Hello,

We supply restaurants, and our customers are short of waiters. We want a self-driving serving robot that carries dishes and drinks from the kitchen to the table. We expect to sell 1,000 a year.

It carries 10 kg on each of three levels, which guests can reach from both sides. Plates measure up to 280 mm and need 170 mm of headroom. The lowest level must also hold six 61 mm bottles upright. No level may lie above 1,050 mm, and nothing above 1,350 mm, so that staff see over it.

Aisles are 700 mm wide, and it must turn round in one. Floors have 10 mm sills and ramps of 1 in 12. It must not tip on a ramp, whichever way it faces. It drives at 1.2 m/s and works 12 hours on a charge; staff charge it overnight.

It has to steer round people, chair legs and bags. It needs a stop button to ISO 13850. With the power cut it must stop within 1 m, fully loaded, and stay put on a ramp. Staff must still be able to wheel it away when it is switched off, and its top must take a push of 100 N in any direction.

Dishes come hot from the kitchen. Half a litre of spilt drink must not reach the electrics.

Two people carry it up steps, so it may weigh 50 kg at most. A technician should change the battery in ten minutes with hand tools.

Works cost should stay under €3,000. The builder assembles service machines, has no welders, and will not run a mould with more than one sliding side core.

---

**What ramp, sill and aisle ask for**

I allow 43 kg for the robot, so loaded it is 73 kg, or 716 N. A ramp of 1 in 12 pulls it back with 59 N. Rolling drag at 2% adds 14 N, and speeding up at 0.5 m/s² adds 37 N. The drive therefore needs 110 N at the floor.

Height works against stability. Steel, motors and battery go low, and aluminium and plastic go high.

**Turning on the spot in 700 mm**

Two driven wheels on the centre line of a round base turn it about its own middle. The base is 476 mm across, and the screen sweeps a radius of about 285 mm, so a turn takes 570 mm. Driven wheels at one end would save two casters. With the axle 100 mm off centre, however, the base alone would sweep 676 mm and leave 12 mm each side.

Four casters stand at 156 mm fore and aft and 80 mm to each side. That is as far out as their 56 mm swing allows inside the skirt.

**Keeping the driven tyres on the floor**

With rigid wheels, front casters on a 10 mm sill lift the middle by 5 mm, and both driven tyres hang in the air. So all six wheels are sprung. The casters are bought with trailing links.

Each driven wheel sits on an arm 125 mm long, with two coil-over dampers of 5 N/mm. The wheel can rise 13 mm and drop 6 mm. A rubber buffer starts after 9 mm, and a steel post ends the travel. The pivot is only 55 mm above the floor and ahead of the axle, so braking takes 55/125 = 0.44 of its own force off the tyre. The pivot's two plain bushes lie each side of the tyre's middle.

**Motors that leave room for the battery**

Between arm and battery cradle there are 56 mm, too short for an in-line geared motor of this torque. A belt drive would add parts to align. I choose 6.5 inch hub motors of 5 N m. Two give 2 × 5 / 0.0825 = 121 N against the 110 N needed. At 1.2 m/s they turn at 139 rpm, of 180 rated.

Each hub has a spring-applied brake of 3.5 N m. Together they give 85 N without current, which holds the 59 N of the ramp. A latching release at the rear opens them for wheeling by hand. When the battery is flat, a small spare one in the socket below the release feeds them.

**A base split by a slot for the lidar**

The lidar needs a clear plane, so the base is two 4 mm steel plates, chassis and deck. Four posts and two folded towers join them. The slot runs from 133 to 160 mm above the floor. A black liner closes it behind the lidar and leaves a view of about 105° to each side, broken by a 10 mm post on each side.

A tilted depth camera under the top shelf looks down ahead for what stands above or below that plane, and an ultrasonic sensor in the skirt looks low ahead.

**Two pillars for three levels**

Four corner posts would obstruct the sides. One pillar would leave three sides open, but each loaded shelf would hang from it with 100 N × 0.207 m = 21 N m, and the whole handle push would end in one foot. Two pillars, front and rear, leave both sides open and close in a loop handle.

Each pillar has an aluminium extrusion as its spine. A 40 × 15 mm aluminium beam joins them under each shelf. With 100 N in mid-span it sees 10.2 N m, or 7 MPa.

The levels lie at 248, 679 and 920 mm. That leaves 404 mm over the lowest and 190 mm over the middle one. A loose carrier with six 72 mm pockets takes the bottles.

**Hot dishes and spilt drinks**

What carries dishes is PC-ABS, which stands more heat than the ABS of the other covers. Shelf screws end in blind bosses, so both tray floors are unbroken.

The lowest level is the lid over the electrics and must come off, so it has two seams. Under each lies a sloping gutter with a foam seal behind it, and a 10 mm bore hose drains it to the floor.

**What 1,000 a year and €3,000 pay for**

Shaped covers are injection moulded. Vacuum forming has cheaper tools, but every boss would have to be glued on and every edge trimmed. All moulds open straight or with one slide; odd holes are drilled afterwards.

The cost aim decides the flat covers. Pillar panels and the loop's lining are laser-cut from sheet, and the lining is bent hot, which saves three moulds.

With no welders, the frame is laser-cut, folded and bolted, with pressed-in nuts in thin sheet and at the feet of wings and pillars. Wings, towers, arms and spines each have one shape for both sides or ends.

**Power and the stop circuit**

A 25.6 V, 22 Ah lithium iron phosphate battery holds 563 Wh, which gives 12.5 hours at an estimated 45 W. A 6 A charger fills it in about four hours.

Motor current runs through a 30 A fuse and a contactor to the driver and passes no circuit board. The stop button, on top of the screen housing, cuts the current of the contactor and both brakes with one contact and tells the controller with the other. The spare battery reaches the brakes through a diode and the latched release, which also keeps the contactor open. Motor leads hang in a slack bow beside the arms. The pillar's leads run behind its front skin.

**Building it, and getting back in**

Towers, drive arms and caster wings go on the chassis. Liner and deck follow, then spines, electronics, drum ends, beams and shelves. The loop is bonded aside and screwed on whole. Lidar, skirts, battery and lid go in last, so they come out of a finished robot. Six screws free the lid and two the battery strap. With its two plugs pulled, the battery then lifts out by its handle.

**Check against the brief**

- Three levels of 10 kg: beams met, at 7 MPa of the 240 MPa at which 6061-T6 yields; whole shelves and the lid to be tested.
- Plates and headroom: met. The tray is 328 mm at its shortest, with 190 mm above it, and both sides are open.
- Six bottles: met, with pockets of 72 mm.
- Heights: met, 920 mm to the top level and 1,213 mm over the stop button.
- Turning in 700 mm: met, 570 mm as drawn. The rim that the push below calls for makes it 600 mm, plus the contact strip.
- Speed and ramp: met on rated torque at 43 kg, since a steady climb takes 73 N of 121 N; grip on a wet ramp is to be tested. Ballasted to 50 kg, the drive needs 110 N × 80/73 = 121 N, all it has. At a steady speed 80 N will do, so it must then start more gently on ramps.
- Sill of 10 mm: to be tested. I estimate that the tyres need a friction of about 0.5.
- Tipping on the ramp: to be tested. I estimate 10° with only the upper levels loaded, against a slope of 4.8°.
- Stop without power: met by calculation if the tyres grip. 85 N on 73 kg is 1.16 m/s², so 0.62 m from 1.2 m/s. Down a ramp, where the controller holds 0.6 m/s, it takes about 0.5 m. At rest, the brakes' 85 N hold against the ramp's 59 N. With ballast to 50 kg these become 0.68 m, about 0.7 m and 65 N. The driven tyres bear 300 N less 0.44 × 85 N, so they need a friction of 0.32, and the brakes must close within (1 − 0.68) / 1.2 = 0.27 s. Both are to be measured; if a wet floor grips less, here or at a sill, the tyres need another tread.
- ISO 13850: latching button chosen; the circuit is to be assessed, and the white housing round the button needs a yellow background.
- Wheeling by hand: met. With a flat battery alone, staff would have to push against the brakes' 85 N, and low on the body, since that push at the handle would tip the robot. So a spare battery of 24 V and 1 Ah comes in the box with its charger, and its socket at the rear feeds only the brakes. They draw 2 × 6 W, so it holds them open for 24 Wh / 12 W = 2 hours. Left latched on a ramp, the release lets the robot roll away, so it must work only while a switch at the loop is held.
- Push of 100 N: missed, since the robot tips first. A stiff rim 300 mm from the middle, just clear of sills and ramps, must catch it, with ballast up to 50 kg, and with loop and screen housing lowered to 1.11 m, which leaves plates their 170 mm. The housing is 218 mm high and would have only 194 mm above the camera's hood, so it needs a new, shorter shape. The empty robot then needs 100 N × 1.11 m / 490 N = 0.227 m, and whether the other 73 mm cover its lean until the rim touches is to be tested. Its strength is to be tested: sideways, each 4 mm spine foot takes about 50 N m.
- 12 hours: to be tested, since it rests on the 45 W. The 4% in hand won't outlast the battery's ageing, so a larger one is needed. Overnight charging: met, in about four hours.
- Hot dishes and half a litre spilt: to be tested.
- Mass: 43 kg estimated, to be weighed. Rim and ballast bring it up to the limit of 50 kg. The rim must also give the lower bearer a hold.
- Battery in ten minutes: to be tested, eight screws.
- Steering round obstacles: to be tested. Nothing above the camera's 892 mm is seen, so a second one must watch ahead of the screen.
- €3,000: not costed; parts, moulds and labour must be priced before release. Sheet panels, shared shapes and simple moulds serve it.
- No welding, and at most one slide in a mould: met.

These weak spots can't stay. A push of about 80 N at the handle can tip the loaded robot (716 N × 0.138 m / 1.2 m), and just under 50 N the empty one, which weighs 422 N. An emergency stop with 10 kg on the top shelf alone lifts the rear casters, so staff should load from the bottom. The rim must catch the robot in any loading order, which a test has to show. There is no bumper and no sight behind, and a step down is seen only ahead, from about 0.4 m. The controller therefore never reverses, and a contact strip along the rim's front half must open the stop circuit. A stop from 1.2 m/s takes over 0.6 m, far more than a strip yields, so the robot must also slow down near people until its touch is harmless, at a speed found by trial. Downward sensors at the rim must catch nearer edges. They leave only 300 − 156 − 18 = 126 mm to casters that trail ahead, so the controller creeps at 0.2 m/s through the first 0.4 m of each start. From that speed it stops in 0.2² / (2 × 0.5) = 0.04 m.

**It tips, so it waits**

The model that follows has no rim, ballast, lowered loop and housing, contact strip, downward sensors, second camera, yellow background, held brake release or larger battery yet, and all of them hold up its release. How the rim is held past skirt and casters, and where the ballast lies, has to be worked out first.

design.py (build123d, millimetres) builds the pieces and their assembly, and ends with product, the parts list, where each made piece names the folder of its shop programs. Its other words: bodies: what moves as one, the first standing still; joins: how the copies of a body hold; joints: a tree, each at 0 in the pose drawn; stops: copies that meet at the end of a range; loops: pins that close a linkage; rolls: how it runs on the floor; springs: their two ends; cables: drawn only; order: each copy with the way it comes from, and how far; show: about six seconds of the product at work; along: threaded on before the wire is fixed; bends: pressed aside as the other moves; carries: the load of its use; yearly: how many are made in a year; spec: the ratings, loads, sizes and flows of such a product; drives: what moves each axis; tools: tool points with their payload. Part 1 of 4:

FILE: design.py
"""Slim round serving robot: two sprung hub wheels, four sprung casters, two shelves under a loop handle. Front is +x."""

import functools
import math

from build123d import *


UP = (Align.CENTER, Align.CENTER, Align.MIN)
DOWN = (Align.CENTER, Align.CENTER, Align.MAX)
SIDES = (1, -1)
CLEAR = {3: 3.4, 4: 4.5, 5: 5.5, 6: 6.6}  # clearance holes, ISO 273 medium
SINK = {3: 6.7, 4: 9}  # countersinks for ISO 10642


def rise(run, angle):
    return run * math.tan(math.radians(angle))


def polar(radius, angle):
    return radius * math.cos(math.radians(angle)), radius * math.sin(math.radians(angle))


def corners(x, y):
    return [(x, y), (x, -y), (-x, y), (-x, -y)]


def scaled(way, factor):
    return tuple(factor * v for v in way)


# ---- Covers
WALL = 2.5
DRAFT = 1
LONG_DRAFT = 0.6  # on the tall polished walls
SEAM, BOND_LINE = 0.5, 0.15
EDGE_R = 6
RIB_T = 1.3
BOSS_D, PILOT_D = 7, 2.8  # for 3.5 thread-forming screws
SMALL_BOSS_D, SMALL_PILOT_D = 6, 2.3  # for 2.9 thread-forming screws

BODY_R = 232  # drum, pillars and loop lie on this cylinder
HEIGHT = 1200

SKIRT_R, SKIRT_FOOT_R, SKIRT_Z, SKIRT_TOP, SKIRT_T = 238, 235, 35, 113, 3
SKIRT_GAP = 1.6
SKIRT_SCREW_R, SKIRT_SCREW_ANGLES, SKIRT_TAB_W = 219, (-72, -11, 11, 72), 20
RANGER_Z, RANGER_HOLE = 58, 19
PANEL_SEATS, PANEL_HOLE = {"switch": (16, 86), "release": (-16, 86), "charger": (16, 58), "spare": (-16, 58)}, 24  # y and z of power switch, brake release, charge socket and spare battery's socket, in even pairs, since skirt and bracket are turned round

RING_R, RING_Z, SLIT_Z, RING_BEVEL = 234, 109, 133, 3
RING_BORE_R, RING_RECESS_R, RING_SCREW_R, RING_SCREW_ANGLES = 213, 228.5, 220, (20, 160, 200, 340)
LINER_T, LINER_FLOOR_R, LINER_R, LINER_FACE_X, LINER_FLANGE = 2.5, 227, 214, 100, 6
LINER_SCREWS, LINER_EAR_R = [(90, 138), (90, -138), (-191, 70), (-191, -70)], 8

DRUM_Z, WELL_Z, FOOT_Z, FLARE_R = 160, 248, 288, 35
DRUM_T = 3.2
DRUM_SEAM_X, DRUM_SEAM_R = 160, 535  # the seams of the drum's side run on across the well in these arcs
LEDGE_W, GUTTER_W, GUTTER_LIP_H = 34, 12, 2  # a ledge with a gutter lies under each seam
GUTTER_Z, GUTTER_FALL, DRIP_LIP = 229, 1.5, (2, 7)  # the gutter's lowest point and its fall in degrees; the drum's edge hangs into it
SEAL_W, SEAL_T, SEAL_GAP = 7, 5, 3.3  # a foam strip closes the gutter's inner side
SPOUT, SPOUT_D, SPOUT_Z = (165, -110), 8, 210
HOSE_D, HOSE_BORE, HOSE_BEND_R, HOSE_FALL, HOSE_OUTLET = 13, 10, 50, 12, (80, -118, 33)  # it ends under the chassis, between the tracks of wheel and caster
LINER_HOSE_HOLE = 22  # the hose passes it aslant
END_POST, END_FOOT_ANGLE = (148, 131), 28
DRUM_POST, DRUM_MIDDLE_POST_Y, DRUM_POST_L = (124, 128), 86, 40  # the drum rests on six posts
DRUM_SCREW_YS, DRUM_SCREW_IN, DRUM_SCREW_L = (-112, 0, 112), 27, 12  # three screws stand just inside each seal, and draw the drum down on the ledge's bosses
LEDGE_BOSS_D, LEDGE_BOSS_L, LEDGE_INSERT_L = 10, 13, 8
DRUM_RIB_PITCH, DRUM_RIB_H = 64, 10

PILLAR_W, PILLAR_X = 132, 204.5  # width, and place of the inner face
PILLAR_SCREW_Y = 38
HOOK_L, HOOK_H = 6, 8

SHELF_R, MIDDLE_Z, MIDDLE_H, TOP_Z, TOP_H = 211, 679, 27, 920, 38
TRAY_R, TRAY_DEPTH, MAT_T, MAT_FLAT_X = 197, 3, 2, 130
NOSE_R, NOSE_CORNER_R, NOSE_ANGLE, NOSE_H, NOSE_STEP = 236, 12, 15.5, 54, (183, 203)
SHELF_SCREW_R, SHELF_SCREW_ANGLES, TOP_SCREW_L = 165, (45, 90, 135, 225, 270, 315), 38
COLLAR_H, COLLAR_T = 10, 2  # the top shelf roofs the front pillar, and a collar rises from it inside the loop's foot
CAMERA_Z, CAMERA_SLOT = 887, (80, 14)
LENS_X, LENS_Z, CAMERA_TILT = 233.5, 892, 42  # the camera stands close behind its window and sees from 13 to 65 degrees down
CAMERA_WAY, CAMERA_PLUG_WAY = (66, 30), (98, 20)  # it goes in from the front, through shelf and skin
HOOD_W, HOOD_PROUD, HOOD_Z = 106, 8, (875, 897, 916)
HOOD_SCREW_Y, HOOD_SEAL_W, HOOD_SEAL_T, HOOD_GAP = 45, 3, 2, 1.3  # two screws from behind draw it onto a foam seal
WINDOW_W, WINDOW_T, WINDOW_Z = 84, 1.2, (878.5, 896)

LOOP_R, LOOP_INNER_R, LOOP_T = 75, 60, 18
LOOP_X = PILLAR_X - WALL - 0.3  # the inner face at its foot, which laps over the collar and the rear panel
LOOP_SCREW = (110, 25)
LOOP_ACCESS_D = 12  # a hole over each screw of the handle core: in front under the screen housing, behind with a plug

HEAD_W, HEAD_H, HEAD_R, HEAD_LEAN = 100, 218, 9, 4
HEAD_X, HEAD_Z = 281, 985  # lower edge of the bezel's face
HEAD_BACK_X, HEAD_CHIN_ANGLE = 146, 42
HEAD_BLEND_R, HEAD_BLEND_SINK = 14, 3  # it flares into the loop; the flare is sunk in a little, so that its rim is no feather edge
BEZEL_H = 12
SCREEN_W, SCREEN_H, SCREEN_UP = 66, 108, 84  # display area, and its centre above the lower edge
BEZEL_SCREWS = [(s * 36, v) for s in SIDES for v in (12, 170)]
HEAD_SCREWS = [(s * 20, z) for s in SIDES for z in (1010, 1100)]
HEAD_CABLE_HOLE = (38, 1055, 16)  # y, z, diameter
STOP_X, STOP_Z = 231, 1186
STOP_WELL, STOP_DRAIN_W = (24, 20.5, 72), 4  # the well's room behind and ahead of the button and its width; a slot drains it to the left

CARRIER_AT = (38, -6)
CARRIER_L, CARRIER_W, CARRIER_BASE_H = 246, 170, 16
CARRIER_RACK_Z, CARRIER_RACK_H, CARRIER_H = 74, 14, 297
POCKET_D, POCKET_PITCH = 72, (79, 82)  # at its narrowest a pocket takes a bottle of 70.5
CARRIER_LEG = (114, 68)
GRIP_W, GRIP_BAR, GRIP_T, GRIP_R, GRIP_PLATE_Z = 236, 12, 10, 30, (220, 270)

# ---- Frame, all of it
CHASSIS_R, CHASSIS_Z, CHASSIS_T = 229, SKIRT_Z + SKIRT_T, 4
FLOOR_Z = CHASSIS_Z + CHASSIS_T
DECK_R, DECK_Z, DECK_T = 228, 186, 4
DECK_TOP = DECK_Z + DECK_T
POST_XY, POST_D, SLEEVE_WALL, SPIGOT_D, SPIGOT_L = 156, 10, 2, 7, 10
SPINE_X, SPINE_TOP = PILLAR_X + WALL, 1000
SPINE_W, SPINE_WING, SPINE_WEB, SPINE_DEPTH, SPINE_CHANNEL, SPINE_RIB = 96, 3, 8, 20, 40, 6
BEAM_W, BEAM_H, BEAM_BOLT_Y, BEAM_CHAMFER = 40, 15, 11, 1
LEDGE_PIN_D, LEDGE_PIN_L, BEAM_PAD_DROP = 3, 16, 6  # two pins under each end of a beam hold its pad and bear it until it is bolted
BEAM_Z = [z - TRAY_DEPTH - WALL - BEAM_H / 2 for z in (MIDDLE_Z, TOP_Z)]
PLATE_R, PLATE_T, PLATE_DROP, PLATE_SCREW, PLATE_NOTCH = 203, 3, 25, (130, 12), (6, 32)
CORE_T, CORE_W, CORE_R, CORE_Z = 5, 70, 65, 940
CORE_X, CORE_TOP = SPINE_X + SPINE_WEB, HEIGHT - LOOP_T + WALL
LIDAR_X, LIDAR_D, LIDAR_PLATE, LIDAR_PLATE_SCREW, LIDAR_LEAD_HOLE = 150, 77, (62, 90), (25, 39), 14
SHEET_T, LIGHT_T = 3, 2  # steel sheet, each bent at a radius of its thickness

WHEEL_D, WHEEL_W, TRACK = 165, 45, 340  # 6.5 inch hub motor
AXLE_Z = WHEEL_D / 2
WHEEL_WELL, WHEEL_WELL_Y = (170, 56), 172  # the wheel comes off its arm and down through it
MOTOR_PCD, MOTOR_PILOT = 36, 20  # the hub motor's flange: four M6 and a pilot
ARM_L, PIVOT_Z = 125, 55  # a long arm on a low pivot: braking takes only 0.44 of its force off the tyre
ARM_T, ARM_Y, ARM_EYE_R, ARM_BACK, ARM_BACK_X = 14, 131, 12, 26, 12  # its flat back lies ARM_BACK above the axle
MOTOR_Y = ARM_Y + ARM_T
ARM_BUMP, WHEEL_DROOP = 6, 6  # degrees up to the stop post, which are 13 at the wheel; mm down until the arm's heel meets the chassis
HEEL_Z = FLOOR_Z + WHEEL_DROOP + ARM_EYE_R
ARM_DROOP = math.degrees(math.atan2(HEEL_Z - PIVOT_Z, ARM_L) + math.asin((PIVOT_Z - FLOOR_Z - ARM_EYE_R) / math.hypot(ARM_L, HEEL_Z - PIVOT_Z)))
PIN_D, BUSH_L, BUSH_WALL, PIVOT_FLOAT = 14, 12, 1, 0.2
BLOCK_L, BLOCK_W, BLOCK_H, BLOCK_NOSE, BLOCK_SCREW, BLOCK_DOWEL = 50, 35, 25, 12, (-17, 10), (-31, 11)
BLOCK_Y = MOTOR_Y + PIVOT_FLOAT / 2 + BUSH_WALL + BLOCK_W / 2  # the bushes lie each side of the tyre's middle
DOWEL_D, DOWEL_L, DOWEL_PLAY, DOWEL_PRESS = 5, 16, 0.03, 0.02  # a dowel slips into the chassis, and is tight in its block
DOWEL_RELIEF = 0.2  # the outer dowel places the block; the inner one has this play, for the scatter of their pitch
DAMPER_X, DAMPER_L, DAMPER_PIN_L, DAMPER_HEAD_D = 36, 88, 25, 13
DAMPER_IN, DAMPER_OUT = 18, 8  # its stroke each way from the ride height
DAMPER_Y, DAMPER_TOP = ARM_Y - DAMPER_PIN_L / 2, AXLE_Z + DAMPER_L
BUFFER_D, BUFFER_H, BUFFER_STUD, BUFFER_Y, BUMP_POST_D = 20, 15, 18, 136, 12
BUFFER_GAP = 9
BUMP_POST_Z = AXLE_Z + ARM_BACK + BUFFER_GAP + BUFFER_H
STOP_POST_X, POST_EDGE = -20, 0.5
STOP_POST_Z = PIVOT_Z + (AXLE_Z + ARM_BACK - PIVOT_Z) / math.cos(math.radians(ARM_BUMP)) + rise(ARM_L - STOP_POST_X + BUMP_POST_D / 2 - POST_EDGE, ARM_BUMP)
TOWER_L, TOWER_Y, TOWER_FLANGE, TOWER_SCREW = 124, ARM_Y - DAMPER_PIN_L, 28, (45, 87)

# All six wheels float on their springs. Empty, each drive wheel bears 113 N and each caster 35 to 55 N; fully loaded, 150 N and 85 to 115 N.
CASTER_AT, CASTER_ROOM_R = (156, 80), 56  # as far out as their swing allows
CASTER_PLATE, CASTER_SCREW = (48, 68, 3), (17.5, 27.5)  # the bought caster's top plate, with holes 35 x 55
LINK_BUMP, LINK_DROOP = 16, 5.5  # degrees of a caster's trailing link: 15 up and 5 down at the rollers
WING_T, WING_Z, WING_X, WEB_X, WEB_W, WING_FOOT_X, WING_SCREW = 4, 110, 220, 72, 150, 101, (91, 30)
WING_UNDER = WING_Z - WING_T
BRACKET_X, BRACKET_W, BRACKET_FLANGE, BRACKET_SCREW = 226, 72, 30, (206, 15)
BRACKET_TOP_SCREW, DRIVER_WAY = (BRACKET_SCREW[0], 28), 9  # driven from below, so that a bracket comes out of the finished robot
BATTERY, BATTERY_FOOT, BATTERY_PLAY, BATTERY_Z = (112, 144, 155), 3, 2, FLOOR_Z + LIGHT_T
BATTERY_TOP = BATTERY_Z + BATTERY_FOOT + BATTERY[2]
KEY_X, KEY_W, KEY_H, KEY_Z = -20, 8, 4, 18  # a rib on each side, off the middle: it guides the battery, and lets it in one way round only
CRADLE_L, CRADLE_H, CRADLE_PLAY, CRADLE_SCREW = 100, 80, 1, (35, 45)
PAD_L, PAD_T, PAD_GAP = 120, 6, 4  # the strap presses its foam onto the battery
STRAP_W, STRAP_SCREW = 24, (20, 89)
FOOT_T, FOOT_W, FOOT_L, FOOT_H = 4, 70, 47, 74
FOOT_BASE_SCREWS, FOOT_SCREW_Z = [(x, s * 24) for x in (170, 187) for s in SIDES], (211, 255)
CORE_SCREW_Z = (963, 988)
CAMERA, CAMERA_SCREW_Y, CAMERA_SCREW_Z = (11, 62, 14), 12, 882
CAMERA_BRACKET_T, CAMERA_BRACKET_W = 1.5, 38

# ---- Places of the electrics, all of it
LIDAR_SCREW = 20
CONTACTOR_AT, FUSE_AT, CASE_SCREW = (-100, -148), (-30, -111), 29
DRIVER_AT, DRIVER_SCREW = (-110, 0), (22, 70)
COMPUTER_AT, COMPUTER_SCREW = (109, 0), (22, 62)
SPEAKER_AT, SPEAKER_SCREW, FAN_AT, FAN_SCREW, AERIAL_AT = (162, 98), 21, (-84, 154), 20, (100, 170)
VENTS, VENT = [(132, -76), (132, -91)], (56, 10)
LAMP_Y, LAMP_SCREW_X, LAMP_LEAD_X = 211, 44, -28
GROMMETS, GROMMET_HOLE = corners(79, 96), 25
P_CLIP_NYLON_D = 4  # diameter of the cable or bundle that it holds
P_CLIP_NYLON_W = 10  # width of the band
P_CLIP_NYLON_T = 1.2  # thickness of the band
P_CLIP_NYLON_BEND = 1  # inner radius of the upper leg's bend
P_CLIP_NYLON_HOLE = 4.4  # screw hole
P_CLIP_NYLON_HX = 10.0  # from the cable's axis to the screw
P_CLIP_NYLON_END = 15.0  # from the cable's axis to the legs' end
CLIPS = {"camera": (194, 54, -1), "screen": (194, 64, 1), "stop": (194, -58, -1)}  # x, y, and the side on which its screw lies
BOARD_T, BOARD_Z = 1.6, DECK_TOP + 8
POWER_AT, POWER_SIZE = (6, -164), (160, 80)
CONTROL_AT, CONTROL_SIZE = (0, 160), (96, 64)
POWER_PLUGS = {"right brake": (-70, 18), "left brake": (-54, 18), "release": (-60, -23), "battery": (-37.5, 10), "charger": (-37.5, -20), "switch": (-14, 33), "coil": (2, 33), "stop": (19, 33),
               "controller": (37, 33), "computer": (54, 33)}
CONTROL_PLUGS = {"power": (12, -26), "driver": (-28, -26), "computer": (30, -26), "ranger": (-8, -26), "battery": (-41, 2), "left lamp": (-28, 25), "right lamp": (-14, 25), "fan": (-39, 14)}


# ======== Covers

def taper_block(width, length, height, angle=DRAFT, radius=0):
    """A block that stands on z = 0 and narrows upward."""
    with BuildPart() as block:
        with BuildSketch():
            if radius:
                RectangleRounded(width, length, radius)
            else:
                Rectangle(width, length)
        extrude(amount=height, taper=angle)
    return block.part


def core_pin(diameter, depth):
    """A moulded hole, diameter wide at its mouth on z = 0."""
    with BuildPart() as part:
        Cone(diameter / 2, diameter / 2 - rise(depth, LONG_DRAFT), depth, align=UP)
    return part.part


def boss(diameter, length, pilot=0, depth=0):
    """A screw boss with its tip on z = 0, widening up to the wall that carries it."""
    with BuildPart() as part:
        Cone(diameter / 2, diameter / 2 + rise(length, LONG_DRAFT), length, align=UP)
        if pilot:
            add(core_pin(pilot, depth), mode=Mode.SUBTRACT)
    return part.part


def rib(length, height, thickness=RIB_T):
    """A rib along x that hangs from z = 0."""
    with BuildPart() as part:
        with BuildSketch(Plane.XY.offset(-height)):
            Rectangle(length, thickness)
        extrude(amount=height + 1, taper=-LONG_DRAFT)
    return part.part


SKIRT_BEVEL_Z = SKIRT_TOP - 4
SKIRT_INSIDE = [(SKIRT_R - SKIRT_T, SKIRT_TOP), (SKIRT_FOOT_R - SKIRT_T, CHASSIS_Z), (CHASSIS_R + SEAM, CHASSIS_Z), (CHASSIS_R + SEAM, SKIRT_Z)]


def caster_reliefs():
    """The lip at the skirt's foot is cut back where the casters swing past it."""
    with BuildPart() as part:
        with Locations([(x, y, SKIRT_Z) for x, y in CASTERS[:2]]):
            Cylinder(CASTER_ROOM_R, SKIRT_T, align=UP)
    return part.part


def skirt(holes):
    """Half of the skirt; holes are (y, z, diameter) in its middle."""
    with BuildPart() as part:
        with BuildSketch(Plane.XZ):
            Polygon((SKIRT_FOOT_R - 2, SKIRT_Z), (SKIRT_FOOT_R, SKIRT_Z + 2), (SKIRT_R, SKIRT_BEVEL_Z), (SKIRT_R - SKIRT_T + 0.6, SKIRT_TOP), *SKIRT_INSIDE, align=None)
        revolve(axis=Axis.Z)
        with BuildSketch(Plane.XY.offset(SKIRT_Z)):  # tabs under the chassis
            for angle in SKIRT_SCREW_ANGLES:
                with Locations(Location(polar(SKIRT_SCREW_R, angle), angle)):
                    Rectangle(2 * (CHASSIS_R - SKIRT_SCREW_R) + 3, SKIRT_TAB_W)
                    Circle(CLEAR[4] / 2, mode=Mode.SUBTRACT)
        extrude(amount=SKIRT_T)
        add(caster_reliefs(), mode=Mode.SUBTRACT)
        split(bisect_by=Plane((SKIRT_GAP / 2, 0, SKIRT_TOP), z_dir=(1, 0, rise(1, LONG_DRAFT))))
        for y, z, diameter in holes:
            with Locations(Plane.YZ.offset(SKIRT_R) * Location((y, z))):
                Cylinder(diameter / 2, 20, mode=Mode.SUBTRACT)
    return part.part


FRONT_SKIRT_HOLES = [(0, RANGER_Z, RANGER_HOLE)]
REAR_SKIRT_HOLES = [(*at, PANEL_HOLE) for at in PANEL_SEATS.values()]


def make_front_skirt():
    return skirt(FRONT_SKIRT_HOLES)


def make_rear_skirt():
    return skirt(REAR_SKIRT_HOLES)


def make_trim_ring():
    seat, flare = SLIT_Z - LINER_T, rise(SLIT_Z - RING_Z, DRAFT)
    with BuildPart() as part:
        with BuildSketch(Plane.XZ):
            Polygon((RING_R + flare, RING_Z), (RING_R, SLIT_Z - RING_BEVEL), (RING_R - RING_BEVEL, SLIT_Z), (RING_RECESS_R, SLIT_Z), (RING_RECESS_R, seat),
                    (RING_BORE_R, seat), (RING_BORE_R, seat - WALL), (RING_R - WALL, seat - WALL), (RING_R - WALL + flare, RING_Z), align=None)
        revolve(axis=Axis.Z)
        with Locations([(*polar(RING_SCREW_R, a), seat - 9) for a in RING_SCREW_ANGLES]):
            add(boss(SMALL_BOSS_D, 8))
            add(core_pin(SMALL_PILOT_D, 9), mode=Mode.SUBTRACT)
        with BuildSketch(Plane.XY.offset(seat)):  # notches for the deck posts
            with PolarLocations(math.hypot(POST_XY, POST_XY) - 5, 4, 45):
                SlotCenterToCenter(10, POST_D + 1)
        extrude(amount=-WALL, mode=Mode.SUBTRACT)
    return part.part


def liner_tub(inset):
    """The D-shaped wall of the liner as a solid, from the slit's floor to the deck."""
    with BuildPart() as part:
        with BuildSketch(Plane.XY.offset(SLIT_Z - LINER_T)) as outline:
            Circle(LINER_R - inset)
            with Locations((LINER_FACE_X - inset, 0)):
                Rectangle(2 * LINER_R, 2 * LINER_R, align=(Align.MIN, Align.CENTER), mode=Mode.SUBTRACT)
            fillet([v for v in outline.vertices() if v.X > 0], 8 - inset)
        extrude(amount=DECK_Z - inset - SLIT_Z + LINER_T, taper=DRAFT)
    return part.part


HOSE_RUN = Vector(HOSE_OUTLET[:2]) - Vector(SPOUT)
HOSE_HEADING, HOSE_TOP, HOSE_KNEE_Z = math.degrees(math.atan2(HOSE_RUN.Y, HOSE_RUN.X)), GUTTER_Z - WALL - 2, DECK_Z - 18


@functools.cache
def hose_path():
    """Down from the front spout, under the deck to the inside of the liner, and down through the chassis."""
    with BuildLine() as path:
        FilletPolyline((*SPOUT, HOSE_TOP), (*SPOUT, HOSE_KNEE_Z), (*HOSE_OUTLET[:2], HOSE_KNEE_Z - rise(HOSE_RUN.length, HOSE_FALL)), HOSE_OUTLET, radius=HOSE_BEND_R)
    return path.wire()


def liner_hose_way():
    """Across the liner's flat wall, where the hose passes it."""
    bend = hose_path().edges().filter_by(GeomType.CIRCLE).sort_by(Axis.Z)[0]
    at = bend.intersect(Plane.YZ.offset(LINER_FACE_X - LINER_T / 2)).vertex()
    return Plane(at.center(), z_dir=(-1, 0, 0))


def liner_blank():
    """The liner as moulded."""
    with BuildPart() as part:
        with BuildSketch(Plane.XY.offset(SLIT_Z - LINER_T)):
            Circle(LINER_FLOOR_R)
            with PolarLocations(math.hypot(POST_XY, POST_XY) + 5, 4, 45):
                SlotCenterToCenter(10, POST_D + 1, mode=Mode.SUBTRACT)
            with Locations([polar(RING_SCREW_R, a) for a in RING_SCREW_ANGLES]):
                Circle(CLEAR[3] / 2, mode=Mode.SUBTRACT)
            with Locations((LIDAR_X, 0)):
                Circle(LIDAR_D / 2 + 2, mode=Mode.SUBTRACT)
        extrude(amount=LINER_T)
        add(liner_tub(0))
        add(liner_tub(LINER_T), mode=Mode.SUBTRACT)
        with BuildSketch(Plane.XY.offset(DECK_Z)):
            Circle(LINER_R - LINER_FLANGE)
            with Locations((LINER_FACE_X - LINER_FLANGE, 0)):
                Rectangle(2 * LINER_R, 2 * LINER_R, align=(Align.MIN, Align.CENTER), mode=Mode.SUBTRACT)
            with Locations(LINER_SCREWS):  # ears
                Circle(LINER_EAR_R, mode=Mode.SUBTRACT)
        extrude(amount=-LINER_T, mode=Mode.SUBTRACT)
        with Locations([(x, y, DECK_Z - 10) for x, y in LINER_SCREWS]):
            add(boss(BOSS_D, 9))
            add(core_pin(PILOT_D, 10), mode=Mode.SUBTRACT)
    return part.part


def make_slit_liner():
    with BuildPart() as part:
        add(liner_blank())
        with Locations(liner_hose_way()):
            Cylinder(LINER_HOSE_HOLE / 2, 2 * HOSE_D, mode=Mode.SUBTRACT)
    return part.part


@functools.cache
def drum_body(inset):
    """The drum with the flared feet of both pillars, as a solid that lies inset under the surface."""
    top, low, face = FOOT_Z + inset, DRUM_Z - inset, PILLAR_X - BOND_LINE - DRUM_T + inset
    with BuildPart() as part:
        with Locations((0, 0, low)):
            Box(4 * BODY_R, 4 * BODY_R, WELL_Z - DRUM_Z, align=UP)
        with BuildSketch(Plane.XY.offset(top)):
            with Locations([(s * (face + 50), 0) for s in SIDES]):
                RectangleRounded(100, PILLAR_W - 2 * inset, 4.5 - inset)
        extrude(amount=WELL_Z - inset - top, taper=-LONG_DRAFT)
        fillet([e for e in part.edges() if abs(e.center().Z - WELL_Z + inset) < 0.01 and abs(e.center().Y) < PILLAR_W and abs(e.center().X) < 1.5 * BODY_R], FLARE_R + inset)
        with Locations((0, 0, low)):
            Cone(BODY_R - inset + rise(FOOT_Z - low, LONG_DRAFT), BODY_R - inset - rise(top + 1 - FOOT_Z, LONG_DRAFT), top + 1 - low, align=UP, mode=Mode.INTERSECT)
        side = part.faces().filter_by(GeomType.CONE).sort_by(SortBy.AREA)[-1]
        fillet([e for e in side.edges() if WELL_Z - inset - 0.01 < (e @ 0.5).Z < top - 0.01 and abs((e @ 0.5).Y) > 1], EDGE_R - inset)
    return part.part


def seam_cone(grow, low=DRUM_Z - 1, high=FOOT_Z + 1):
    """All that lies ahead of the drum's front seam, grown by grow. The seam leans, so that the middle lifts out."""
    with BuildPart() as part:
        with Locations((*SEAM_CENTRE, low)):
            Cone(*(DRUM_SEAM_R + grow + rise(WELL_Z - z, LONG_DRAFT) for z in (low, high)), high - low, align=UP)
    return part.part


def drum_cone(inset, low, high):
    """The drum's side, inset under its surface, as a solid."""
    with BuildPart() as part:
        with Locations((0, 0, low)):
            Cone(*(BODY_R - inset + rise(FOOT_Z - z, LONG_DRAFT) for z in (low, high)), high - low, align=UP)
    return part.part


CEILING_Z, DRUM_POST_TOP = WELL_Z - DRUM_T, DECK_TOP + DRUM_POST_L
LEDGE_Z, SEAM_CENTRE = CEILING_Z - SEAL_GAP, (DRUM_SEAM_X + DRUM_SEAM_R, 0)
DRUM_POSTS = corners(*DRUM_POST) + [(0, s * DRUM_MIDDLE_POST_Y) for s in SIDES]
LEDGE_BOSSES = [(SEAM_CENTRE[0] - math.sqrt((DRUM_SEAM_R + DRUM_SCREW_IN) ** 2 - y * y), y) for y in DRUM_SCREW_YS]
DRUM_SCREWS = [scaled(at, s) for s in SIDES for at in LEDGE_BOSSES]


def narrowing(centre, radius, low, high):
    """A round block with radius at its top, and draft toward its foot."""
    with BuildPart() as part:
        with Locations((*centre, low)):
            Cone(radius - rise(high - low, DRAFT), radius, high - low, align=UP)
    return part.part


def drip_lip():
    """Stiffens the drum's edge along a seam, and leads what runs in there down into the gutter."""
    low, high = CEILING_Z - DRIP_LIP[1], CEILING_Z + 1
    with BuildPart() as part:
        add(narrowing(SEAM_CENTRE, DRUM_SEAM_R + SEAM / 2 + DRIP_LIP[0], low, high))
        add(narrowing((0, 0), BODY_R - DRUM_T - WALL - 3 * SEAM, low, high), mode=Mode.INTERSECT)
    return part.part


def make_drum():
    """The middle of the drum, with the well's floor. Six screws free it, and it lifts out between the pillars."""
    with BuildPart() as part:
        add(drum_body(0))
        add(drum_body(DRUM_T), mode=Mode.SUBTRACT)
        with PolarLocations(0, 2):
            add(drip_lip())
            add(seam_cone(SEAM / 2), mode=Mode.SUBTRACT)
        for k in range(-2, 3):  # a grid of ribs under the well's floor
            with Locations((0, k * DRUM_RIB_PITCH, CEILING_Z)):
                add(rib(2 * DRUM_POST[0], DRUM_RIB_H))
            with Locations(Location((k * DRUM_POST[0] / 2, 0, CEILING_Z), 90)):
                add(rib(2 * math.sqrt((BODY_R - 20) ** 2 - (k * DRUM_POST[0] / 2) ** 2), DRUM_RIB_H))
        with Locations([(x, y, DRUM_POST_TOP) for x, y in DRUM_POSTS]):  # bosses that stand on the posts
            add(boss(9, CEILING_Z + 1 - DRUM_POST_TOP))
            add(core_pin(5, CEILING_Z - DRUM_POST_TOP), mode=Mode.SUBTRACT)
        with Locations([(x, y, WELL_Z) for x, y in DRUM_SCREWS]):
            CounterSinkHole(CLEAR[4] / 2, SINK[4] / 2, DRUM_T + 1, 90)
    return part.part


def ledge_plan(low, high):
    """A drum end as far as its ledge reaches under the middle."""
    return drum_cone(DRUM_T + SEAM, low, high) & seam_cone(LEDGE_W)


def over_gutter_floor(drop):
    """All that lies over the gutter's floor, lowered by drop. The floor falls from both ends to the spout."""
    low, top = GUTTER_Z - drop, CEILING_Z + 0.5
    with BuildPart() as part:
        with BuildSketch(Plane.YZ):
            Polygon((-BODY_R, top), (-BODY_R, low + rise(BODY_R + SPOUT[1], GUTTER_FALL)), (SPOUT[1], low), (BODY_R, low + rise(BODY_R - SPOUT[1], GUTTER_FALL)), (BODY_R, top), align=None)
        extrude(amount=BODY_R)
    return part.part


def gutter(wall, top):
    """The gutter up to top, as a solid that is grown by wall."""
    low = GUTTER_Z - 2 * WALL
    with BuildPart() as part:
        add(narrowing(SEAM_CENTRE, DRUM_SEAM_R + GUTTER_W + wall, low, top))
        add(narrowing((0, 0), BODY_R - DRUM_T - 2 * SEAM - WALL + wall, low, top), mode=Mode.INTERSECT)
        add(seam_cone(-SEAM / 2 - wall), mode=Mode.SUBTRACT)
        add(over_gutter_floor(wall), mode=Mode.INTERSECT)
    return part.part


def ledge_bores():
    """Blind holes for the M4 inserts."""
    with BuildPart() as part:
        with Locations([(x, y, CEILING_Z) for x, y in LEDGE_BOSSES]):
            Cylinder(2.5, LEDGE_BOSS_L - WALL, align=DOWN)
    return part.part


def make_drum_end():
    """The flared foot of a pillar. What runs in at the seam falls into the gutter on its ledge, and leaves by the spout and its hose."""
    under = LEDGE_Z - WALL
    with BuildPart() as part:
        add(drum_body(0))
        add(drum_body(DRUM_T), mode=Mode.SUBTRACT)
        add((drum_cone(DRUM_T / 2, DRUM_Z, WELL_Z) & over_gutter_floor(WALL)) - seam_cone(-SEAM / 2 - WALL))  # the wall under the seam
        add(seam_cone(-SEAM / 2), mode=Mode.INTERSECT)
        add(ledge_plan(under, LEDGE_Z) - seam_cone(-1))
        add(gutter(WALL, LEDGE_Z))
        add(gutter(0, LEDGE_Z), mode=Mode.SUBTRACT)
        with BuildSketch(Plane.XY.offset(LEDGE_Z)):  # the gutter's lip
            with Locations(SEAM_CENTRE):
                Circle(DRUM_SEAM_R + GUTTER_W + RIB_T)
                Circle(DRUM_SEAM_R + GUTTER_W, mode=Mode.SUBTRACT)
            Circle(BODY_R - DRUM_T - SEAM, mode=Mode.INTERSECT)
        extrude(amount=GUTTER_LIP_H)
        with Locations((*SPOUT, SPOUT_Z)):
            add(boss(HOSE_BORE + 0.4, GUTTER_Z - 1 - SPOUT_Z))
            add(core_pin(SPOUT_D, GUTTER_Z + 1 - SPOUT_Z), mode=Mode.SUBTRACT)
        with Locations([(x, y, LEDGE_Z) for x, y in LEDGE_BOSSES]):  # their tops stop the drum when its seal is squeezed by a third
            Cylinder(LEDGE_BOSS_D / 2, SEAL_GAP, align=UP)
        with Locations([(x, y, CEILING_Z - LEDGE_BOSS_L) for x, y in LEDGE_BOSSES]):
            add(boss(LEDGE_BOSS_D, LEDGE_BOSS_L - SEAL_GAP - 1))
        add(ledge_bores(), mode=Mode.SUBTRACT)
        with Locations([(x, y, DRUM_POST_TOP) for x, y in corners(*END_POST)[:2]]):
            add(boss(8, under + 1 - DRUM_POST_TOP))
            add(core_pin(CLEAR[4] + 0.2, LEDGE_Z - DRUM_POST_TOP), mode=Mode.SUBTRACT)
        with Locations([Location((*polar(DECK_R - 3, s * END_FOOT_ANGLE), CEILING_Z - 0.5), s * END_FOOT_ANGLE) for s in SIDES]):  # ribs that stand on the deck
            add(rib(11, CEILING_Z - 0.5 - DECK_TOP))
    return part.part


def make_drum_seal():
    """Lies behind the gutter's lip from wall to wall, and keeps spills from the boards."""
    inner = DRUM_SEAM_R + GUTTER_W + RIB_T + 0.2
    with BuildPart() as part:
        with BuildSketch():
            with Locations(SEAM_CENTRE):
                Circle(inner + SEAL_W)
                Circle(inner, mode=Mode.SUBTRACT)
            Circle(BODY_R - DRUM_T + 0.3, mode=Mode.INTERSECT)
        extrude(amount=SEAL_T)
    return part.part


def pillar_section(inset, back=0):
    """A pillar seen from above, inset under its surface and carried on inward by back."""
    half, depth = PILLAR_W / 2 - inset, 2 * SPINE_DEPTH
    with BuildSketch() as section:
        Polygon((PILLAR_X - back, -half - rise(back, DRAFT)), (PILLAR_X + depth, -half + rise(depth, DRAFT)),
                (PILLAR_X + depth, half - rise(depth, DRAFT)), (PILLAR_X - back, half + rise(back, DRAFT)), align=None)
        Circle(BODY_R - inset, mode=Mode.INTERSECT)
        fillet([v for v in section.vertices() if v.X > PILLAR_X + 1 and abs(v.Y) > 1], EDGE_R - inset)
    return section.sketch


def pillar_span(top):
    """The length of a pillar skin as a block whose ends lean for the draft."""
    with BuildPart() as part:
        with Locations(Plane.YZ.offset(PILLAR_X) * Location((0, (FOOT_Z + top) / 2))):
            add(taper_block(2 * PILLAR_W, top - FOOT_Z - 0.2, 2 * SPINE_DEPTH, LONG_DRAFT))
    return part.part


SKIN_CROWN = math.sqrt((BODY_R - WALL) ** 2 - (PILLAR_SCREW_Y + 1) ** 2)
FRONT_PILLAR_TOP = TOP_Z - WALL - SEAM  # it ends under the top shelf


def pillar_skin(top, camera):
    wing, crown = SPINE_X + SPINE_WING, SKIN_CROWN
    with BuildPart() as part:
        with BuildSketch(Plane.XY.offset(FOOT_Z)):
            add(pillar_section(0))
            add(pillar_section(WALL, 1), mode=Mode.SUBTRACT)
        extrude(amount=top - FOOT_Z)
        add(pillar_span(top), mode=Mode.INTERSECT)
        with Locations([Plane.YZ.offset(wing) * Location((s * PILLAR_SCREW_Y, z)) for s in SIDES for z in BEAM_Z]):
            add(boss(BOSS_D, crown + 1.2 - wing, PILOT_D, crown - wing))
        for s in SIDES:  # hooks that reach down behind the drum's wall
            with Locations(Plane.YZ.offset(crown - HOOK_H) * Location((s * PILLAR_SCREW_Y, FOOT_Z + 10 - HOOK_L / 2))):
                add(taper_block(2, 20 + HOOK_L, HOOK_H - 1.2, LONG_DRAFT))
            with Locations(Plane.YZ.offset(crown - 1.2) * Location((s * PILLAR_SCREW_Y, FOOT_Z + 10.5))):
                Box(2 - 2 * rise(HOOK_H - 1.2, LONG_DRAFT), 18, 2.2, align=UP)
        if camera:
            with Locations(Plane.YZ.offset(wing) * Location((0, LENS_Z))):
                for way in (CAMERA_WAY, CAMERA_PLUG_WAY):
                    add(taper_block(*way, 2 * SPINE_DEPTH, -DRAFT, 2), mode=Mode.SUBTRACT)
    return part.part


def make_front_pillar_skin():
    return pillar_skin(FRONT_PILLAR_TOP, True)


def make_rear_pillar_skin():
    return pillar_skin(TOP_Z, False)


PANEL_W = PILLAR_W - 2 * WALL - 0.8
PANEL_FOOT = FOOT_Z - 8
HOOD_SCREWS = [(s * HOOD_SCREW_Y, CAMERA_Z) for s in SIDES]


def pillar_panel(top):
    """Lies flat: x up the pillar."""
    with BuildPart() as part:
        with BuildSketch():
            with Locations((top, 0)):
                Rectangle(top - FOOT_Z - SEAM, PANEL_W, align=(Align.MAX, Align.CENTER))
                Rectangle(top - PANEL_FOOT, PANEL_W - 6, align=(Align.MAX, Align.CENTER))  # its tongue goes into the drum
            for z in BEAM_Z:  # the shelves hide these
                with Locations((z - BEAM_PAD_DROP / 2, 0)):
                    Rectangle(BEAM_H + BEAM_PAD_DROP + 1, BEAM_W + 1, mode=Mode.SUBTRACT)
                with Locations([(z, s * PILLAR_SCREW_Y) for s in SIDES]):
                    Circle(2, mode=Mode.SUBTRACT)
        extrude(amount=WALL)
    return part.part


def make_front_pillar_panel():
    with BuildPart() as part:
        add(pillar_panel(FRONT_PILLAR_TOP))
        with BuildSketch():  # the upper window is open at the top, and the hood's screws pass beside it
            with Locations((FRONT_PILLAR_TOP, 0)):
                Rectangle(BEAM_H, BEAM_W + 1)
            with Locations([(z, y) for y, z in HOOD_SCREWS]):
                Circle(CLEAR[3] / 2)
        extrude(amount=WALL, mode=Mode.SUBTRACT)
    return part.part


def make_pillar_panel():
    """The rear one. It rises inside the loop's foot as high as the collar does in front."""
    return pillar_panel(TOP_Z + COLLAR_H)


def shelf_outline(inset, nose):
    """A shelf seen from above: round, flat against a pillar, and with nose drawn out round the front one."""
    flat = PILLAR_X - 1 - inset
    with BuildSketch() as outline:
        Circle(SHELF_R - inset)
        if nose:
            reach = NOSE_R - NOSE_CORNER_R
            turn = NOSE_ANGLE + math.degrees(math.acos((SHELF_R - NOSE_CORNER_R) / reach))
            centre = Vector(polar(reach, NOSE_ANGLE))
            shoulder, cheek, brow = Vector(polar(SHELF_R - inset, turn)), centre + polar(NOSE_CORNER_R - inset, turn), Vector(polar(NOSE_R - inset, NOSE_ANGLE))
            with BuildLine():
                Line(shoulder, cheek)
                RadiusArc(cheek, brow, NOSE_CORNER_R - inset)
                mirror(about=Plane.XZ)
                ThreePointArc(brow, (NOSE_R - inset, 0), (brow.X, -brow.Y))
                Line(shoulder, (shoulder.X, -shoulder.Y))
            make_face()
        with Locations([(s * (flat + 50), 0) for s in ((-1,) if nose else SIDES)]):
            Rectangle(100, 2 * SHELF_R, mode=Mode.SUBTRACT)
    return outline.sketch


@functools.cache
def shelf_body(inset, depth, nose):
    """A shelf as a solid that hangs from z = 0."""
    with BuildPart() as part:
        with BuildSketch(Plane.XY.offset(-inset)):
            add(shelf_outline(inset - rise(inset, LONG_DRAFT), nose))
        extrude(amount=-depth, taper=-LONG_DRAFT)
        if not inset:
            fillet(part.edges().group_by(Axis.Z)[-1], 2)
        with BuildSketch(Plane.XY.offset(-inset - TRAY_DEPTH)):  # the tray that takes the mat
            Circle(TRAY_R + inset / 2)
            with Locations((MAT_FLAT_X + 1 + inset / 2, 0)):
                Rectangle(SHELF_R, 2 * SHELF_R, align=(Align.MIN, Align.CENTER), mode=Mode.SUBTRACT)
        extrude(amount=TRAY_DEPTH + 1, taper=-30, mode=Mode.SUBTRACT)
    return part.part


def shelf_reliefs(nose):
    """What is cut from a shelf's rim: ways for the beam, and the steps up from the nose."""
    with BuildPart() as part:
        with Locations([(s * PILLAR_X, 0, -NOSE_H - 1) for s in ((-1,) if nose else SIDES)]):
            add(taper_block(12, 2 * PILLAR_SCREW_Y + 12, NOSE_H + 1 - TRAY_DEPTH - WALL))
        if nose:
            with BuildSketch(Plane.XZ):
                Polygon((-2 * SHELF_R, -TOP_H), (-2 * SHELF_R, -NOSE_H - 1), (NOSE_STEP[1] + 1, -NOSE_H - 1), (NOSE_STEP[0], -TOP_H), align=None)
            extrude(amount=2 * SHELF_R, both=True)
    return part.part


def shelf_dish(depth, nose, plate):
    """plate: how far under the rim's top the carrier plate lies."""
    ceiling = -TRAY_DEPTH - WALL
    with BuildPart() as part:
        add(shelf_body(0, depth, nose))
        add(shelf_body(WALL, depth, nose), mode=Mode.SUBTRACT)
        add(shelf_reliefs(nose), mode=Mode.SUBTRACT)
        for s in SIDES:  # ribs each side of the beam
            for x in (-100, -35, 35, 100):
                reach = math.sqrt((TRAY_R - 8) ** 2 - x * x) - BEAM_W / 2 - SEAM
                with Locations(Location((x, s * (BEAM_W / 2 + SEAM + reach / 2), ceiling), 90)):
                    add(rib(reach, BEAM_H))
        with Locations([(x, y, -plate) for x, y in SHELF_SCREWS]):  # blind bosses, which leave the tray's floor whole
            add(boss(BOSS_D, plate + ceiling + 0.5))
        with Locations([(x, y, ceiling - BEAM_H) for x, y in SHELF_SCREWS]):
            add(core_pin(PILOT_D, BEAM_H), mode=Mode.SUBTRACT)
        if nose:
            with Locations([(x, y, -plate) for x, y in SHELF_SCREWS]):  # the long screws pass freely up to their pilot holes
                add(core_pin(CLEAR[4], PLATE_DROP), mode=Mode.SUBTRACT)
            add(collar(0, 0))
            add(collar(COLLAR_T, -WALL), mode=Mode.SUBTRACT)
            add(camera_way(), mode=Mode.SUBTRACT)
    return part.part


def collar(inset, low):
    """The top shelf's collar as a solid from low up, inset under its surface."""
    with BuildPart() as part:
        with BuildSketch(Plane.XY.offset(low)) as outline:
            Circle(BODY_R - WALL - 0.3 - inset)
            with Locations((PILLAR_X + 0.1 + inset, 0)):
                Rectangle(BODY_R, PANEL_W - 2 * inset, align=(Align.MIN, Align.CENTER), mode=Mode.INTERSECT)
            fillet([v for v in outline.vertices() if abs(v.Y) > 1], EDGE_R - WALL - inset)
        extrude(amount=COLLAR_H - low, taper=LONG_DRAFT)
    return part.part


def camera_way(length=40):
    """The opening under the camera's hood, in the top shelf's own coordinates."""
    with BuildPart() as part:
        with Locations(Plane.YZ.offset(NOSE_R - 12) * Location((0, LENS_Z - TOP_Z))):
            add(taper_block(CAMERA_PLUG_WAY[0] - 1, CAMERA_WAY[1] - 1, length, -DRAFT, 0.5))
    return part.part


MIDDLE_PLATE, TOP_PLATE = TRAY_DEPTH + WALL + BEAM_H, TRAY_DEPTH + WALL + BEAM_H + PLATE_DROP
SHELF_SCREWS = [polar(SHELF_SCREW_R, a) for a in SHELF_SCREW_ANGLES]


def make_middle_shelf():
    return shelf_dish(MIDDLE_H, False, MIDDLE_PLATE)


def make_top_shelf():
    return shelf_dish(NOSE_H, True, TOP_PLATE)


def make_mat():
    with BuildPart() as part:
        with BuildSketch() as outline:
            Circle(TRAY_R - 1)
            with Locations((MAT_FLAT_X, 0)):
                Rectangle(SHELF_R, 2 * SHELF_R, align=(Align.MIN, Align.CENTER), mode=Mode.SUBTRACT)
            fillet([v for v in outline.vertices() if v.X > 0], 10)
        extrude(amount=MAT_T)
    return part.part


def make_shelf_plate():
    with BuildPart() as part:
        with BuildSketch():
            Circle(PLATE_R)
            with Locations([(s * PLATE_R, 0) for s in SIDES]):  # room for the pins under the beam
                RectangleRounded(2 * PLATE_NOTCH[0], PLATE_NOTCH[1], 2, mode=Mode.SUBTRACT)
            with Locations(corners(*PLATE_SCREW)):
                Circle(CLEAR[5] / 2, mode=Mode.SUBTRACT)
            with Locations([polar(SHELF_SCREW_R, a) for a in SHELF_SCREW_ANGLES]):
                Circle(2, mode=Mode.SUBTRACT)
        extrude(amount=PLATE_T)
    return part.part


def nose_radius(z):
    return NOSE_R + rise(TOP_Z - z, LONG_DRAFT)


def hood_ring(points, width):
    """A section (proud of the nose, z) swept round the nose over width, with draft on its ends."""
    with BuildPart() as part:
        with BuildSketch(Plane.XZ.rotated((0, 0, -20))):
            Polygon(*[(nose_radius(z) + proud, z) for proud, z in points], align=None)
        revolve(axis=Axis.Z, revolution_arc=40)
        with Locations(Plane.YZ.offset(NOSE_R - 10) * Location((0, CAMERA_Z))):
            add(taper_block(width, 100, 20, 5), mode=Mode.INTERSECT)
    return part.part


def hood_slot():
    with BuildPart() as part:
        with Locations(Plane.YZ.offset(NOSE_R - 10) * Location((0, CAMERA_Z))):
            add(taper_block(*CAMERA_SLOT, 20, -DRAFT, 3))
    return part.part


HOOD_INSIDE = [(HOOD_GAP + 0.2, HOOD_Z[0] + HOOD_SEAL_W), (HOOD_PROUD - 2.2, HOOD_Z[1]), (HOOD_GAP + 0.2, HOOD_Z[2] - 4)]


def hood_room():
    return hood_ring([(-1, HOOD_INSIDE[0][1]), *HOOD_INSIDE, (-1, HOOD_INSIDE[-1][1])], HOOD_W - 4)


def make_camera_hood():
    (low, brow, top), wing = HOOD_Z, SPINE_X + SPINE_WING
    inside = math.sqrt((nose_radius(CAMERA_Z) + window_seat(CAMERA_Z)) ** 2 - HOOD_SCREW_Y ** 2) - wing
    with BuildPart() as part:
        add(hood_ring([(HOOD_GAP, low), (HOOD_GAP + 1.2, low), (HOOD_PROUD, brow), (HOOD_GAP + 1.2, top), (HOOD_GAP, top)], HOOD_W))
        add(hood_room(), mode=Mode.SUBTRACT)
        add(hood_slot(), mode=Mode.SUBTRACT)
        with Locations([Plane.YZ.offset(wing) * Location(at) for at in HOOD_SCREWS]):  # bosses that stand on the spine
            add(boss(SMALL_BOSS_D - 0.5, inside + 1.2, SMALL_PILOT_D, inside))
    return part.part


def make_hood_seal():
    """Foam tape round the hood's rim."""
    def band(inset, low, high):
        return hood_ring([(low, HOOD_Z[0] + inset), (high, HOOD_Z[0] + inset), (high, HOOD_Z[2] - inset), (low, HOOD_Z[2] - inset)], HOOD_W - 2 * inset)

    with BuildPart() as part:
        add(band(0, HOOD_GAP - HOOD_SEAL_T, HOOD_GAP))
        add(band(HOOD_SEAL_W, -2, HOOD_PROUD), mode=Mode.SUBTRACT)
    return part.part


def window_seat(z):
    """How proud of the nose the hood's inside lies under its brow."""
    (foot, low), (brow, high), _ = HOOD_INSIDE
    return foot + (brow - foot) * (z - low) / (high - low)


def make_camera_window():
    """Lies inside the hood, behind its slot."""
    return hood_ring([*[(window_seat(z), z) for z in WINDOW_Z], *[(window_seat(z) - WINDOW_T, z) for z in WINDOW_Z[::-1]]], WINDOW_W)


@functools.cache
def loop_dome(inset, low=TOP_Z + SEAM):
    """The body of revolution on which the loop's outer face lies."""
    with BuildPart() as part:
        with BuildSketch(Plane.XZ.rotated((0, 0, 90))) as outline:
            Polygon((0, low), (BODY_R - inset - rise(low - TOP_Z, LONG_DRAFT), low), (BODY_R - inset - rise(HEIGHT - inset - TOP_Z, LONG_DRAFT), HEIGHT - inset), (0, HEIGHT - inset), align=None)
            fillet(outline.vertices().group_by(Axis.Y)[-1].sort_by(Axis.X)[-1], LOOP_R - inset)
        revolve(axis=Axis.Z)
    return part.part


@functools.cache
def loop_body(inset):
    low = TOP_Z + SEAM - inset
    with BuildPart() as part:
        add(loop_dome(inset, low))
        with Locations((0, 0, TOP_Z - 5)):
            add(taper_block(4 * BODY_R, PILLAR_W - 2 * inset, HEIGHT - TOP_Z + 10, LONG_DRAFT), mode=Mode.INTERSECT)
        cheeks = [f for f in part.faces().filter_by(GeomType.PLANE) if abs(f.normal_at().Y) > 0.9]
        fillet([e for f in cheeks for e in f.edges() if (e @ 0.5).Z > low + 1], EDGE_R - inset)
    return part.part


def lining_face(z):
    return LOOP_X - rise(z - TOP_Z, LONG_DRAFT)


def loop_window(low):
    """The opening of the loop, seen from the side."""
    top = HEIGHT - LOOP_T
    foot, head = lining_face(low), lining_face(top)
    with BuildSketch() as outline:
        Polygon((-foot, low), (foot, low), (head, top), (-head, top), align=None)
        fillet(outline.vertices().group_by(Axis.Y)[-1], LOOP_INNER_R)
    return outline.sketch


def loop_blank():
    """The loop's outer skin as moulded."""
    tip = CORE_TOP + CORE_T
    with BuildPart() as part:
        add(loop_body(0))
        add(loop_body(WALL), mode=Mode.SUBTRACT)
        with BuildSketch(Plane.XZ):
            add(loop_window(TOP_Z - 1))
        extrude(amount=PILLAR_W, both=True, mode=Mode.SUBTRACT)
        with Locations([(x, y, tip) for x, y in corners(*LOOP_SCREW)]):  # bosses for M3 inserts
            add(boss(8, HEIGHT - WALL + 1 - tip))
            Cylinder(2, HEIGHT - WALL - tip, align=UP, mode=Mode.SUBTRACT)
    return part.part


def on_loop(y, z):
    """A place on the outside of the loop's front leg, its z square to the skin."""
    radius = BODY_R - rise(z - TOP_Z, LONG_DRAFT)
    x = math.sqrt(radius ** 2 - y * y)
    return Plane((x, y, z), z_dir=(x, y, rise(radius, LONG_DRAFT))).location


CORE_SCREWS = [(s * BEAM_BOLT_Y, z) for s in SIDES for z in CORE_SCREW_Z]

LOOP_ACCESS = [Rotation(0, 0, turn) * on_loop(*at) for turn in (0, 180) for at in CORE_SCREWS]
LOOP_HOLES = [*[(y, z, 10) for y, z in HEAD_SCREWS], *[(s * HEAD_CABLE_HOLE[0], *HEAD_CABLE_HOLE[1:]) for s in SIDES]]  # under the screen housing


def make_loop_skin():
    with BuildPart() as part:
        add(loop_blank())
        for y, z, diameter in LOOP_HOLES:
            with Locations(Plane.YZ.offset(BODY_R - 15) * Location((y, z))):
                Cylinder(diameter / 2, 20, align=UP, mode=Mode.SUBTRACT)
        with Locations(LOOP_ACCESS):
            Cylinder(LOOP_ACCESS_D / 2, 4 * WALL, mode=Mode.SUBTRACT)
    return part.part


LINING_Z, LINING_ACCESS_D = TOP_Z + SEAM, 8
LINING_FOLD = [(s * lining_face(z), z) for s, z in ((-1, LINING_Z), (-1, HEIGHT - LOOP_T), (1, HEIGHT - LOOP_T), (1, LINING_Z))]
LINING_ACCESS = [Location((lining_face(z), y, z), (0, -90 - LONG_DRAFT, 0)) for y, z in HEAD_SCREWS]


def make_loop_lining():
    """Bonded to the skin along both edges, which makes the loop a closed box. It goes on and comes off the spines whole, with the handle core in it."""
    with BuildPart() as part:
        with BuildSketch(Plane.XZ):
            add(fold(LINING_FOLD, WALL, LOOP_INNER_R))
        extrude(amount=PILLAR_W / 2, both=True)
        with Locations((0, 0, TOP_Z - 5)):
            add(taper_block(4 * BODY_R, PILLAR_W - 2 * (WALL + BOND_LINE), HEIGHT - TOP_Z, LONG_DRAFT), mode=Mode.INTERSECT)
        with Locations([Location((x, y, HEIGHT - LOOP_T), (180, 0, 0)) for x, y in corners(*LOOP_SCREW)]):
            CounterSinkHole(CLEAR[3] / 2, SINK[3] / 2, WALL + 1, 90)
        with Locations(LINING_ACCESS):  # the driver's way, which plugs close
            Cylinder(LINING_ACCESS_D / 2, 20, mode=Mode.SUBTRACT)
    return part.part


HEAD_FACE = Plane((HEAD_X, 0, HEAD_Z), x_dir=(0, 1, 0), z_dir=(math.cos(math.radians(HEAD_LEAN)), 0, math.sin(math.radians(HEAD_LEAN))))
HEAD_FRONT = HEAD_FACE.offset(-BEZEL_H)
STOP_SEAT = Location((STOP_X, 0, STOP_Z), (0, LONG_DRAFT, 0))


def stop_well(grow):
    """The pocket in the head's top in which the stop button stands, with a finger's room on each side. Grown, it runs on through the front wall."""
    back, front, half, drain = -STOP_WELL[0] - grow, STOP_WELL[1] + 4 * grow, STOP_WELL[2] / 2 + grow, STOP_WELL[1] - STOP_DRAIN_W - grow
    with BuildPart() as part:
        with BuildSketch(Plane(STOP_SEAT).offset(-grow)) as floor:
            Polygon((back, -half), (front, -half - rise(front - back, DRAFT)), (front, HEAD_W), (drain, HEAD_W), (drain, half + rise(drain - back, DRAFT)), (back, half), align=None)
            fillet(floor.vertices().group_by(Axis.X)[0], 4 + grow)
        extrude(amount=80, taper=-1.5)
    return part.part


@functools.cache
def head_body(inset):
    """The screen housing as a solid that flares into the loop, and the loop's dome behind it."""
    back, chin = HEAD_BACK_X - HEAD_BLEND_R - 4 - inset, inset / math.cos(math.radians(HEAD_CHIN_ANGLE))
    front = HEAD_FRONT.offset(-inset)
    low, top = front.from_local_coords((0, chin - rise(inset, HEAD_CHIN_ANGLE))), front.from_local_coords((0, HEAD_H - inset))
    back_low, back_top = low.Z - rise(low.X - back, HEAD_CHIN_ANGLE), top.Z + rise(top.X - back, LONG_DRAFT)
    with BuildPart() as part:
        with BuildSketch(Plane.YZ.offset(back)):
            with Locations((0, (back_low + back_top) / 2)):
                RectangleRounded(HEAD_W - 2 * inset + 2 * rise(low.X - back, DRAFT), back_top - back_low, HEAD_R - inset)
        with BuildSketch(Plane((low + top) / 2, x_dir=front.x_dir, z_dir=front.z_dir)):
            RectangleRounded(HEAD_W - 2 * inset, (top - low).length, HEAD_R - inset)
        loft(ruled=True)
        add(stop_well(inset), mode=Mode.SUBTRACT)
        add(loop_dome(HEAD_BLEND_SINK + inset, TOP_Z - 90))
        fillet([edge for edge in part.edges(Select.NEW) if (edge @ 0.5).X > back + 1], HEAD_BLEND_R + inset)
        split(bisect_by=Plane.YZ.offset(HEAD_BACK_X - inset))
    return part.part


def head_seat():
    """The loop's surface, on which the housing's rim lies."""
    return loop_dome(-0.2, TOP_Z - 100)


def head_bores():
    """The holes that the mould forms from the front."""
    with BuildPart() as part:
        with Locations([Plane.YZ.offset(CORE_X + CORE_T + 14) * Location(at) for at in HEAD_SCREWS]):
            Cone(2, 2 + rise(50, LONG_DRAFT), 50, align=UP)
        with Locations([Location(HEAD_FRONT.from_local_coords(at)) * Plane.YZ.location for at in BEZEL_SCREWS]):
            Cylinder(1.9, 2 * WALL + 2)
        with Locations(Location(HEAD_FRONT.from_local_coords((0, SCREEN_UP - 12, -WALL - 2))) * Plane.YZ.location):
            add(taper_block(30, 40, 10, -DRAFT, 4))
    return part.part


def head_blank():
    """The screen housing as moulded."""
    seat = CORE_X + CORE_T
    with BuildPart() as part:
        add(head_body(0))
        add(head_body(WALL), mode=Mode.SUBTRACT)
        add(head_seat(), mode=Mode.SUBTRACT)
        for y, z in HEAD_SCREWS:  # tubes that stand on the handle core
            with Locations(Plane.YZ.offset(seat) * Location((y, z))):
                add(boss(BOSS_D, HEAD_FRONT.origin.X - rise(z - HEAD_FRONT.origin.Z, HEAD_LEAN) - 1 - seat, PILOT_D, 15))
        add(head_bores(), mode=Mode.SUBTRACT)
    return part.part


STOP_HOLE = 16.25  # panel hole of a 16 mm push button


def make_screen_housing():
    with BuildPart() as part:
        add(head_blank())
        with Locations(STOP_SEAT):
            Cylinder(STOP_HOLE / 2, 4 * WALL, mode=Mode.SUBTRACT)
    return part.part


def make_bezel():
    """Its face lies on z = 0, the middle of its lower edge at the origin."""
    with BuildPart() as part:
        with Locations((0, HEAD_H / 2, -BEZEL_H)):
            add(taper_block(HEAD_W, HEAD_H, BEZEL_H, 2, HEAD_R))
        fillet(part.edges().group_by(Axis.Z)[-1], 3.5)
        with Locations((0, HEAD_H / 2, -BEZEL_H)):
            add(taper_block(HEAD_W - 2 * WALL, HEAD_H - 2 * WALL, BEZEL_H - WALL, 2, HEAD_R - WALL), mode=Mode.SUBTRACT)
        with Locations((0, SCREEN_UP, -WALL)):
            add(taper_block(SCREEN_W, SCREEN_H, WALL, -20, 1), mode=Mode.SUBTRACT)
        with Locations([(*at, -BEZEL_H) for at in BEZEL_SCREWS]):
            add(boss(SMALL_BOSS_D, BEZEL_H - WALL + 0.5, SMALL_PILOT_D, BEZEL_H - WALL - 0.5))
    return part.part


# ======== Drinks carrier

POCKETS = [(i * POCKET_PITCH[0], s * POCKET_PITCH[1] / 2) for i in (-1, 0, 1) for s in SIDES]
GRIP_X = (GRIP_W - GRIP_BAR) / 2
CARRIER_T, GRIP_FOOT = 2, 14


def carrier_tray(inset, height, pocket_depth):
    """A tray with six round pockets, as a solid from z = 0 up."""
    with BuildPart() as part:
        add(taper_block(CARRIER_L - 2 * inset, CARRIER_W - 2 * inset, height - inset, DRAFT, 14 - inset))
        with Locations([(x, y, height - pocket_depth - inset) for x, y in POCKETS]):
            Cone(POCKET_D / 2 + inset, POCKET_D / 2 + inset + rise(height, DRAFT), height, align=UP, mode=Mode.SUBTRACT)
    return part.part


def make_carrier_base():
    with BuildPart() as part:
        add(carrier_tray(0, CARRIER_BASE_H, CARRIER_BASE_H - CARRIER_T))
        add(carrier_tray(CARRIER_T, CARRIER_BASE_H, CARRIER_BASE_H - CARRIER_T), mode=Mode.SUBTRACT)
        with Locations(POCKETS):  # drains
            Cylinder(POCKET_D / 4, CARRIER_T, align=UP, mode=Mode.SUBTRACT)
        with Locations([(x, y, CARRIER_BASE_H) for x, y in [*corners(*CARRIER_LEG), (GRIP_X, 0), (-GRIP_X, 0)]]):
            Cylinder(2, CARRIER_T, align=DOWN, mode=Mode.SUBTRACT)
    return part.part


RACK_LEG = CARRIER_RACK_Z - CARRIER_BASE_H


def rack_leg_bores():
    with BuildPart() as part:
        with Locations([(x, y, 14 - RACK_LEG) for x, y in corners(*CARRIER_LEG)]):
            Cone(2.2, 2.2 + rise(RACK_LEG, LONG_DRAFT), RACK_LEG, align=UP)
    return part.part
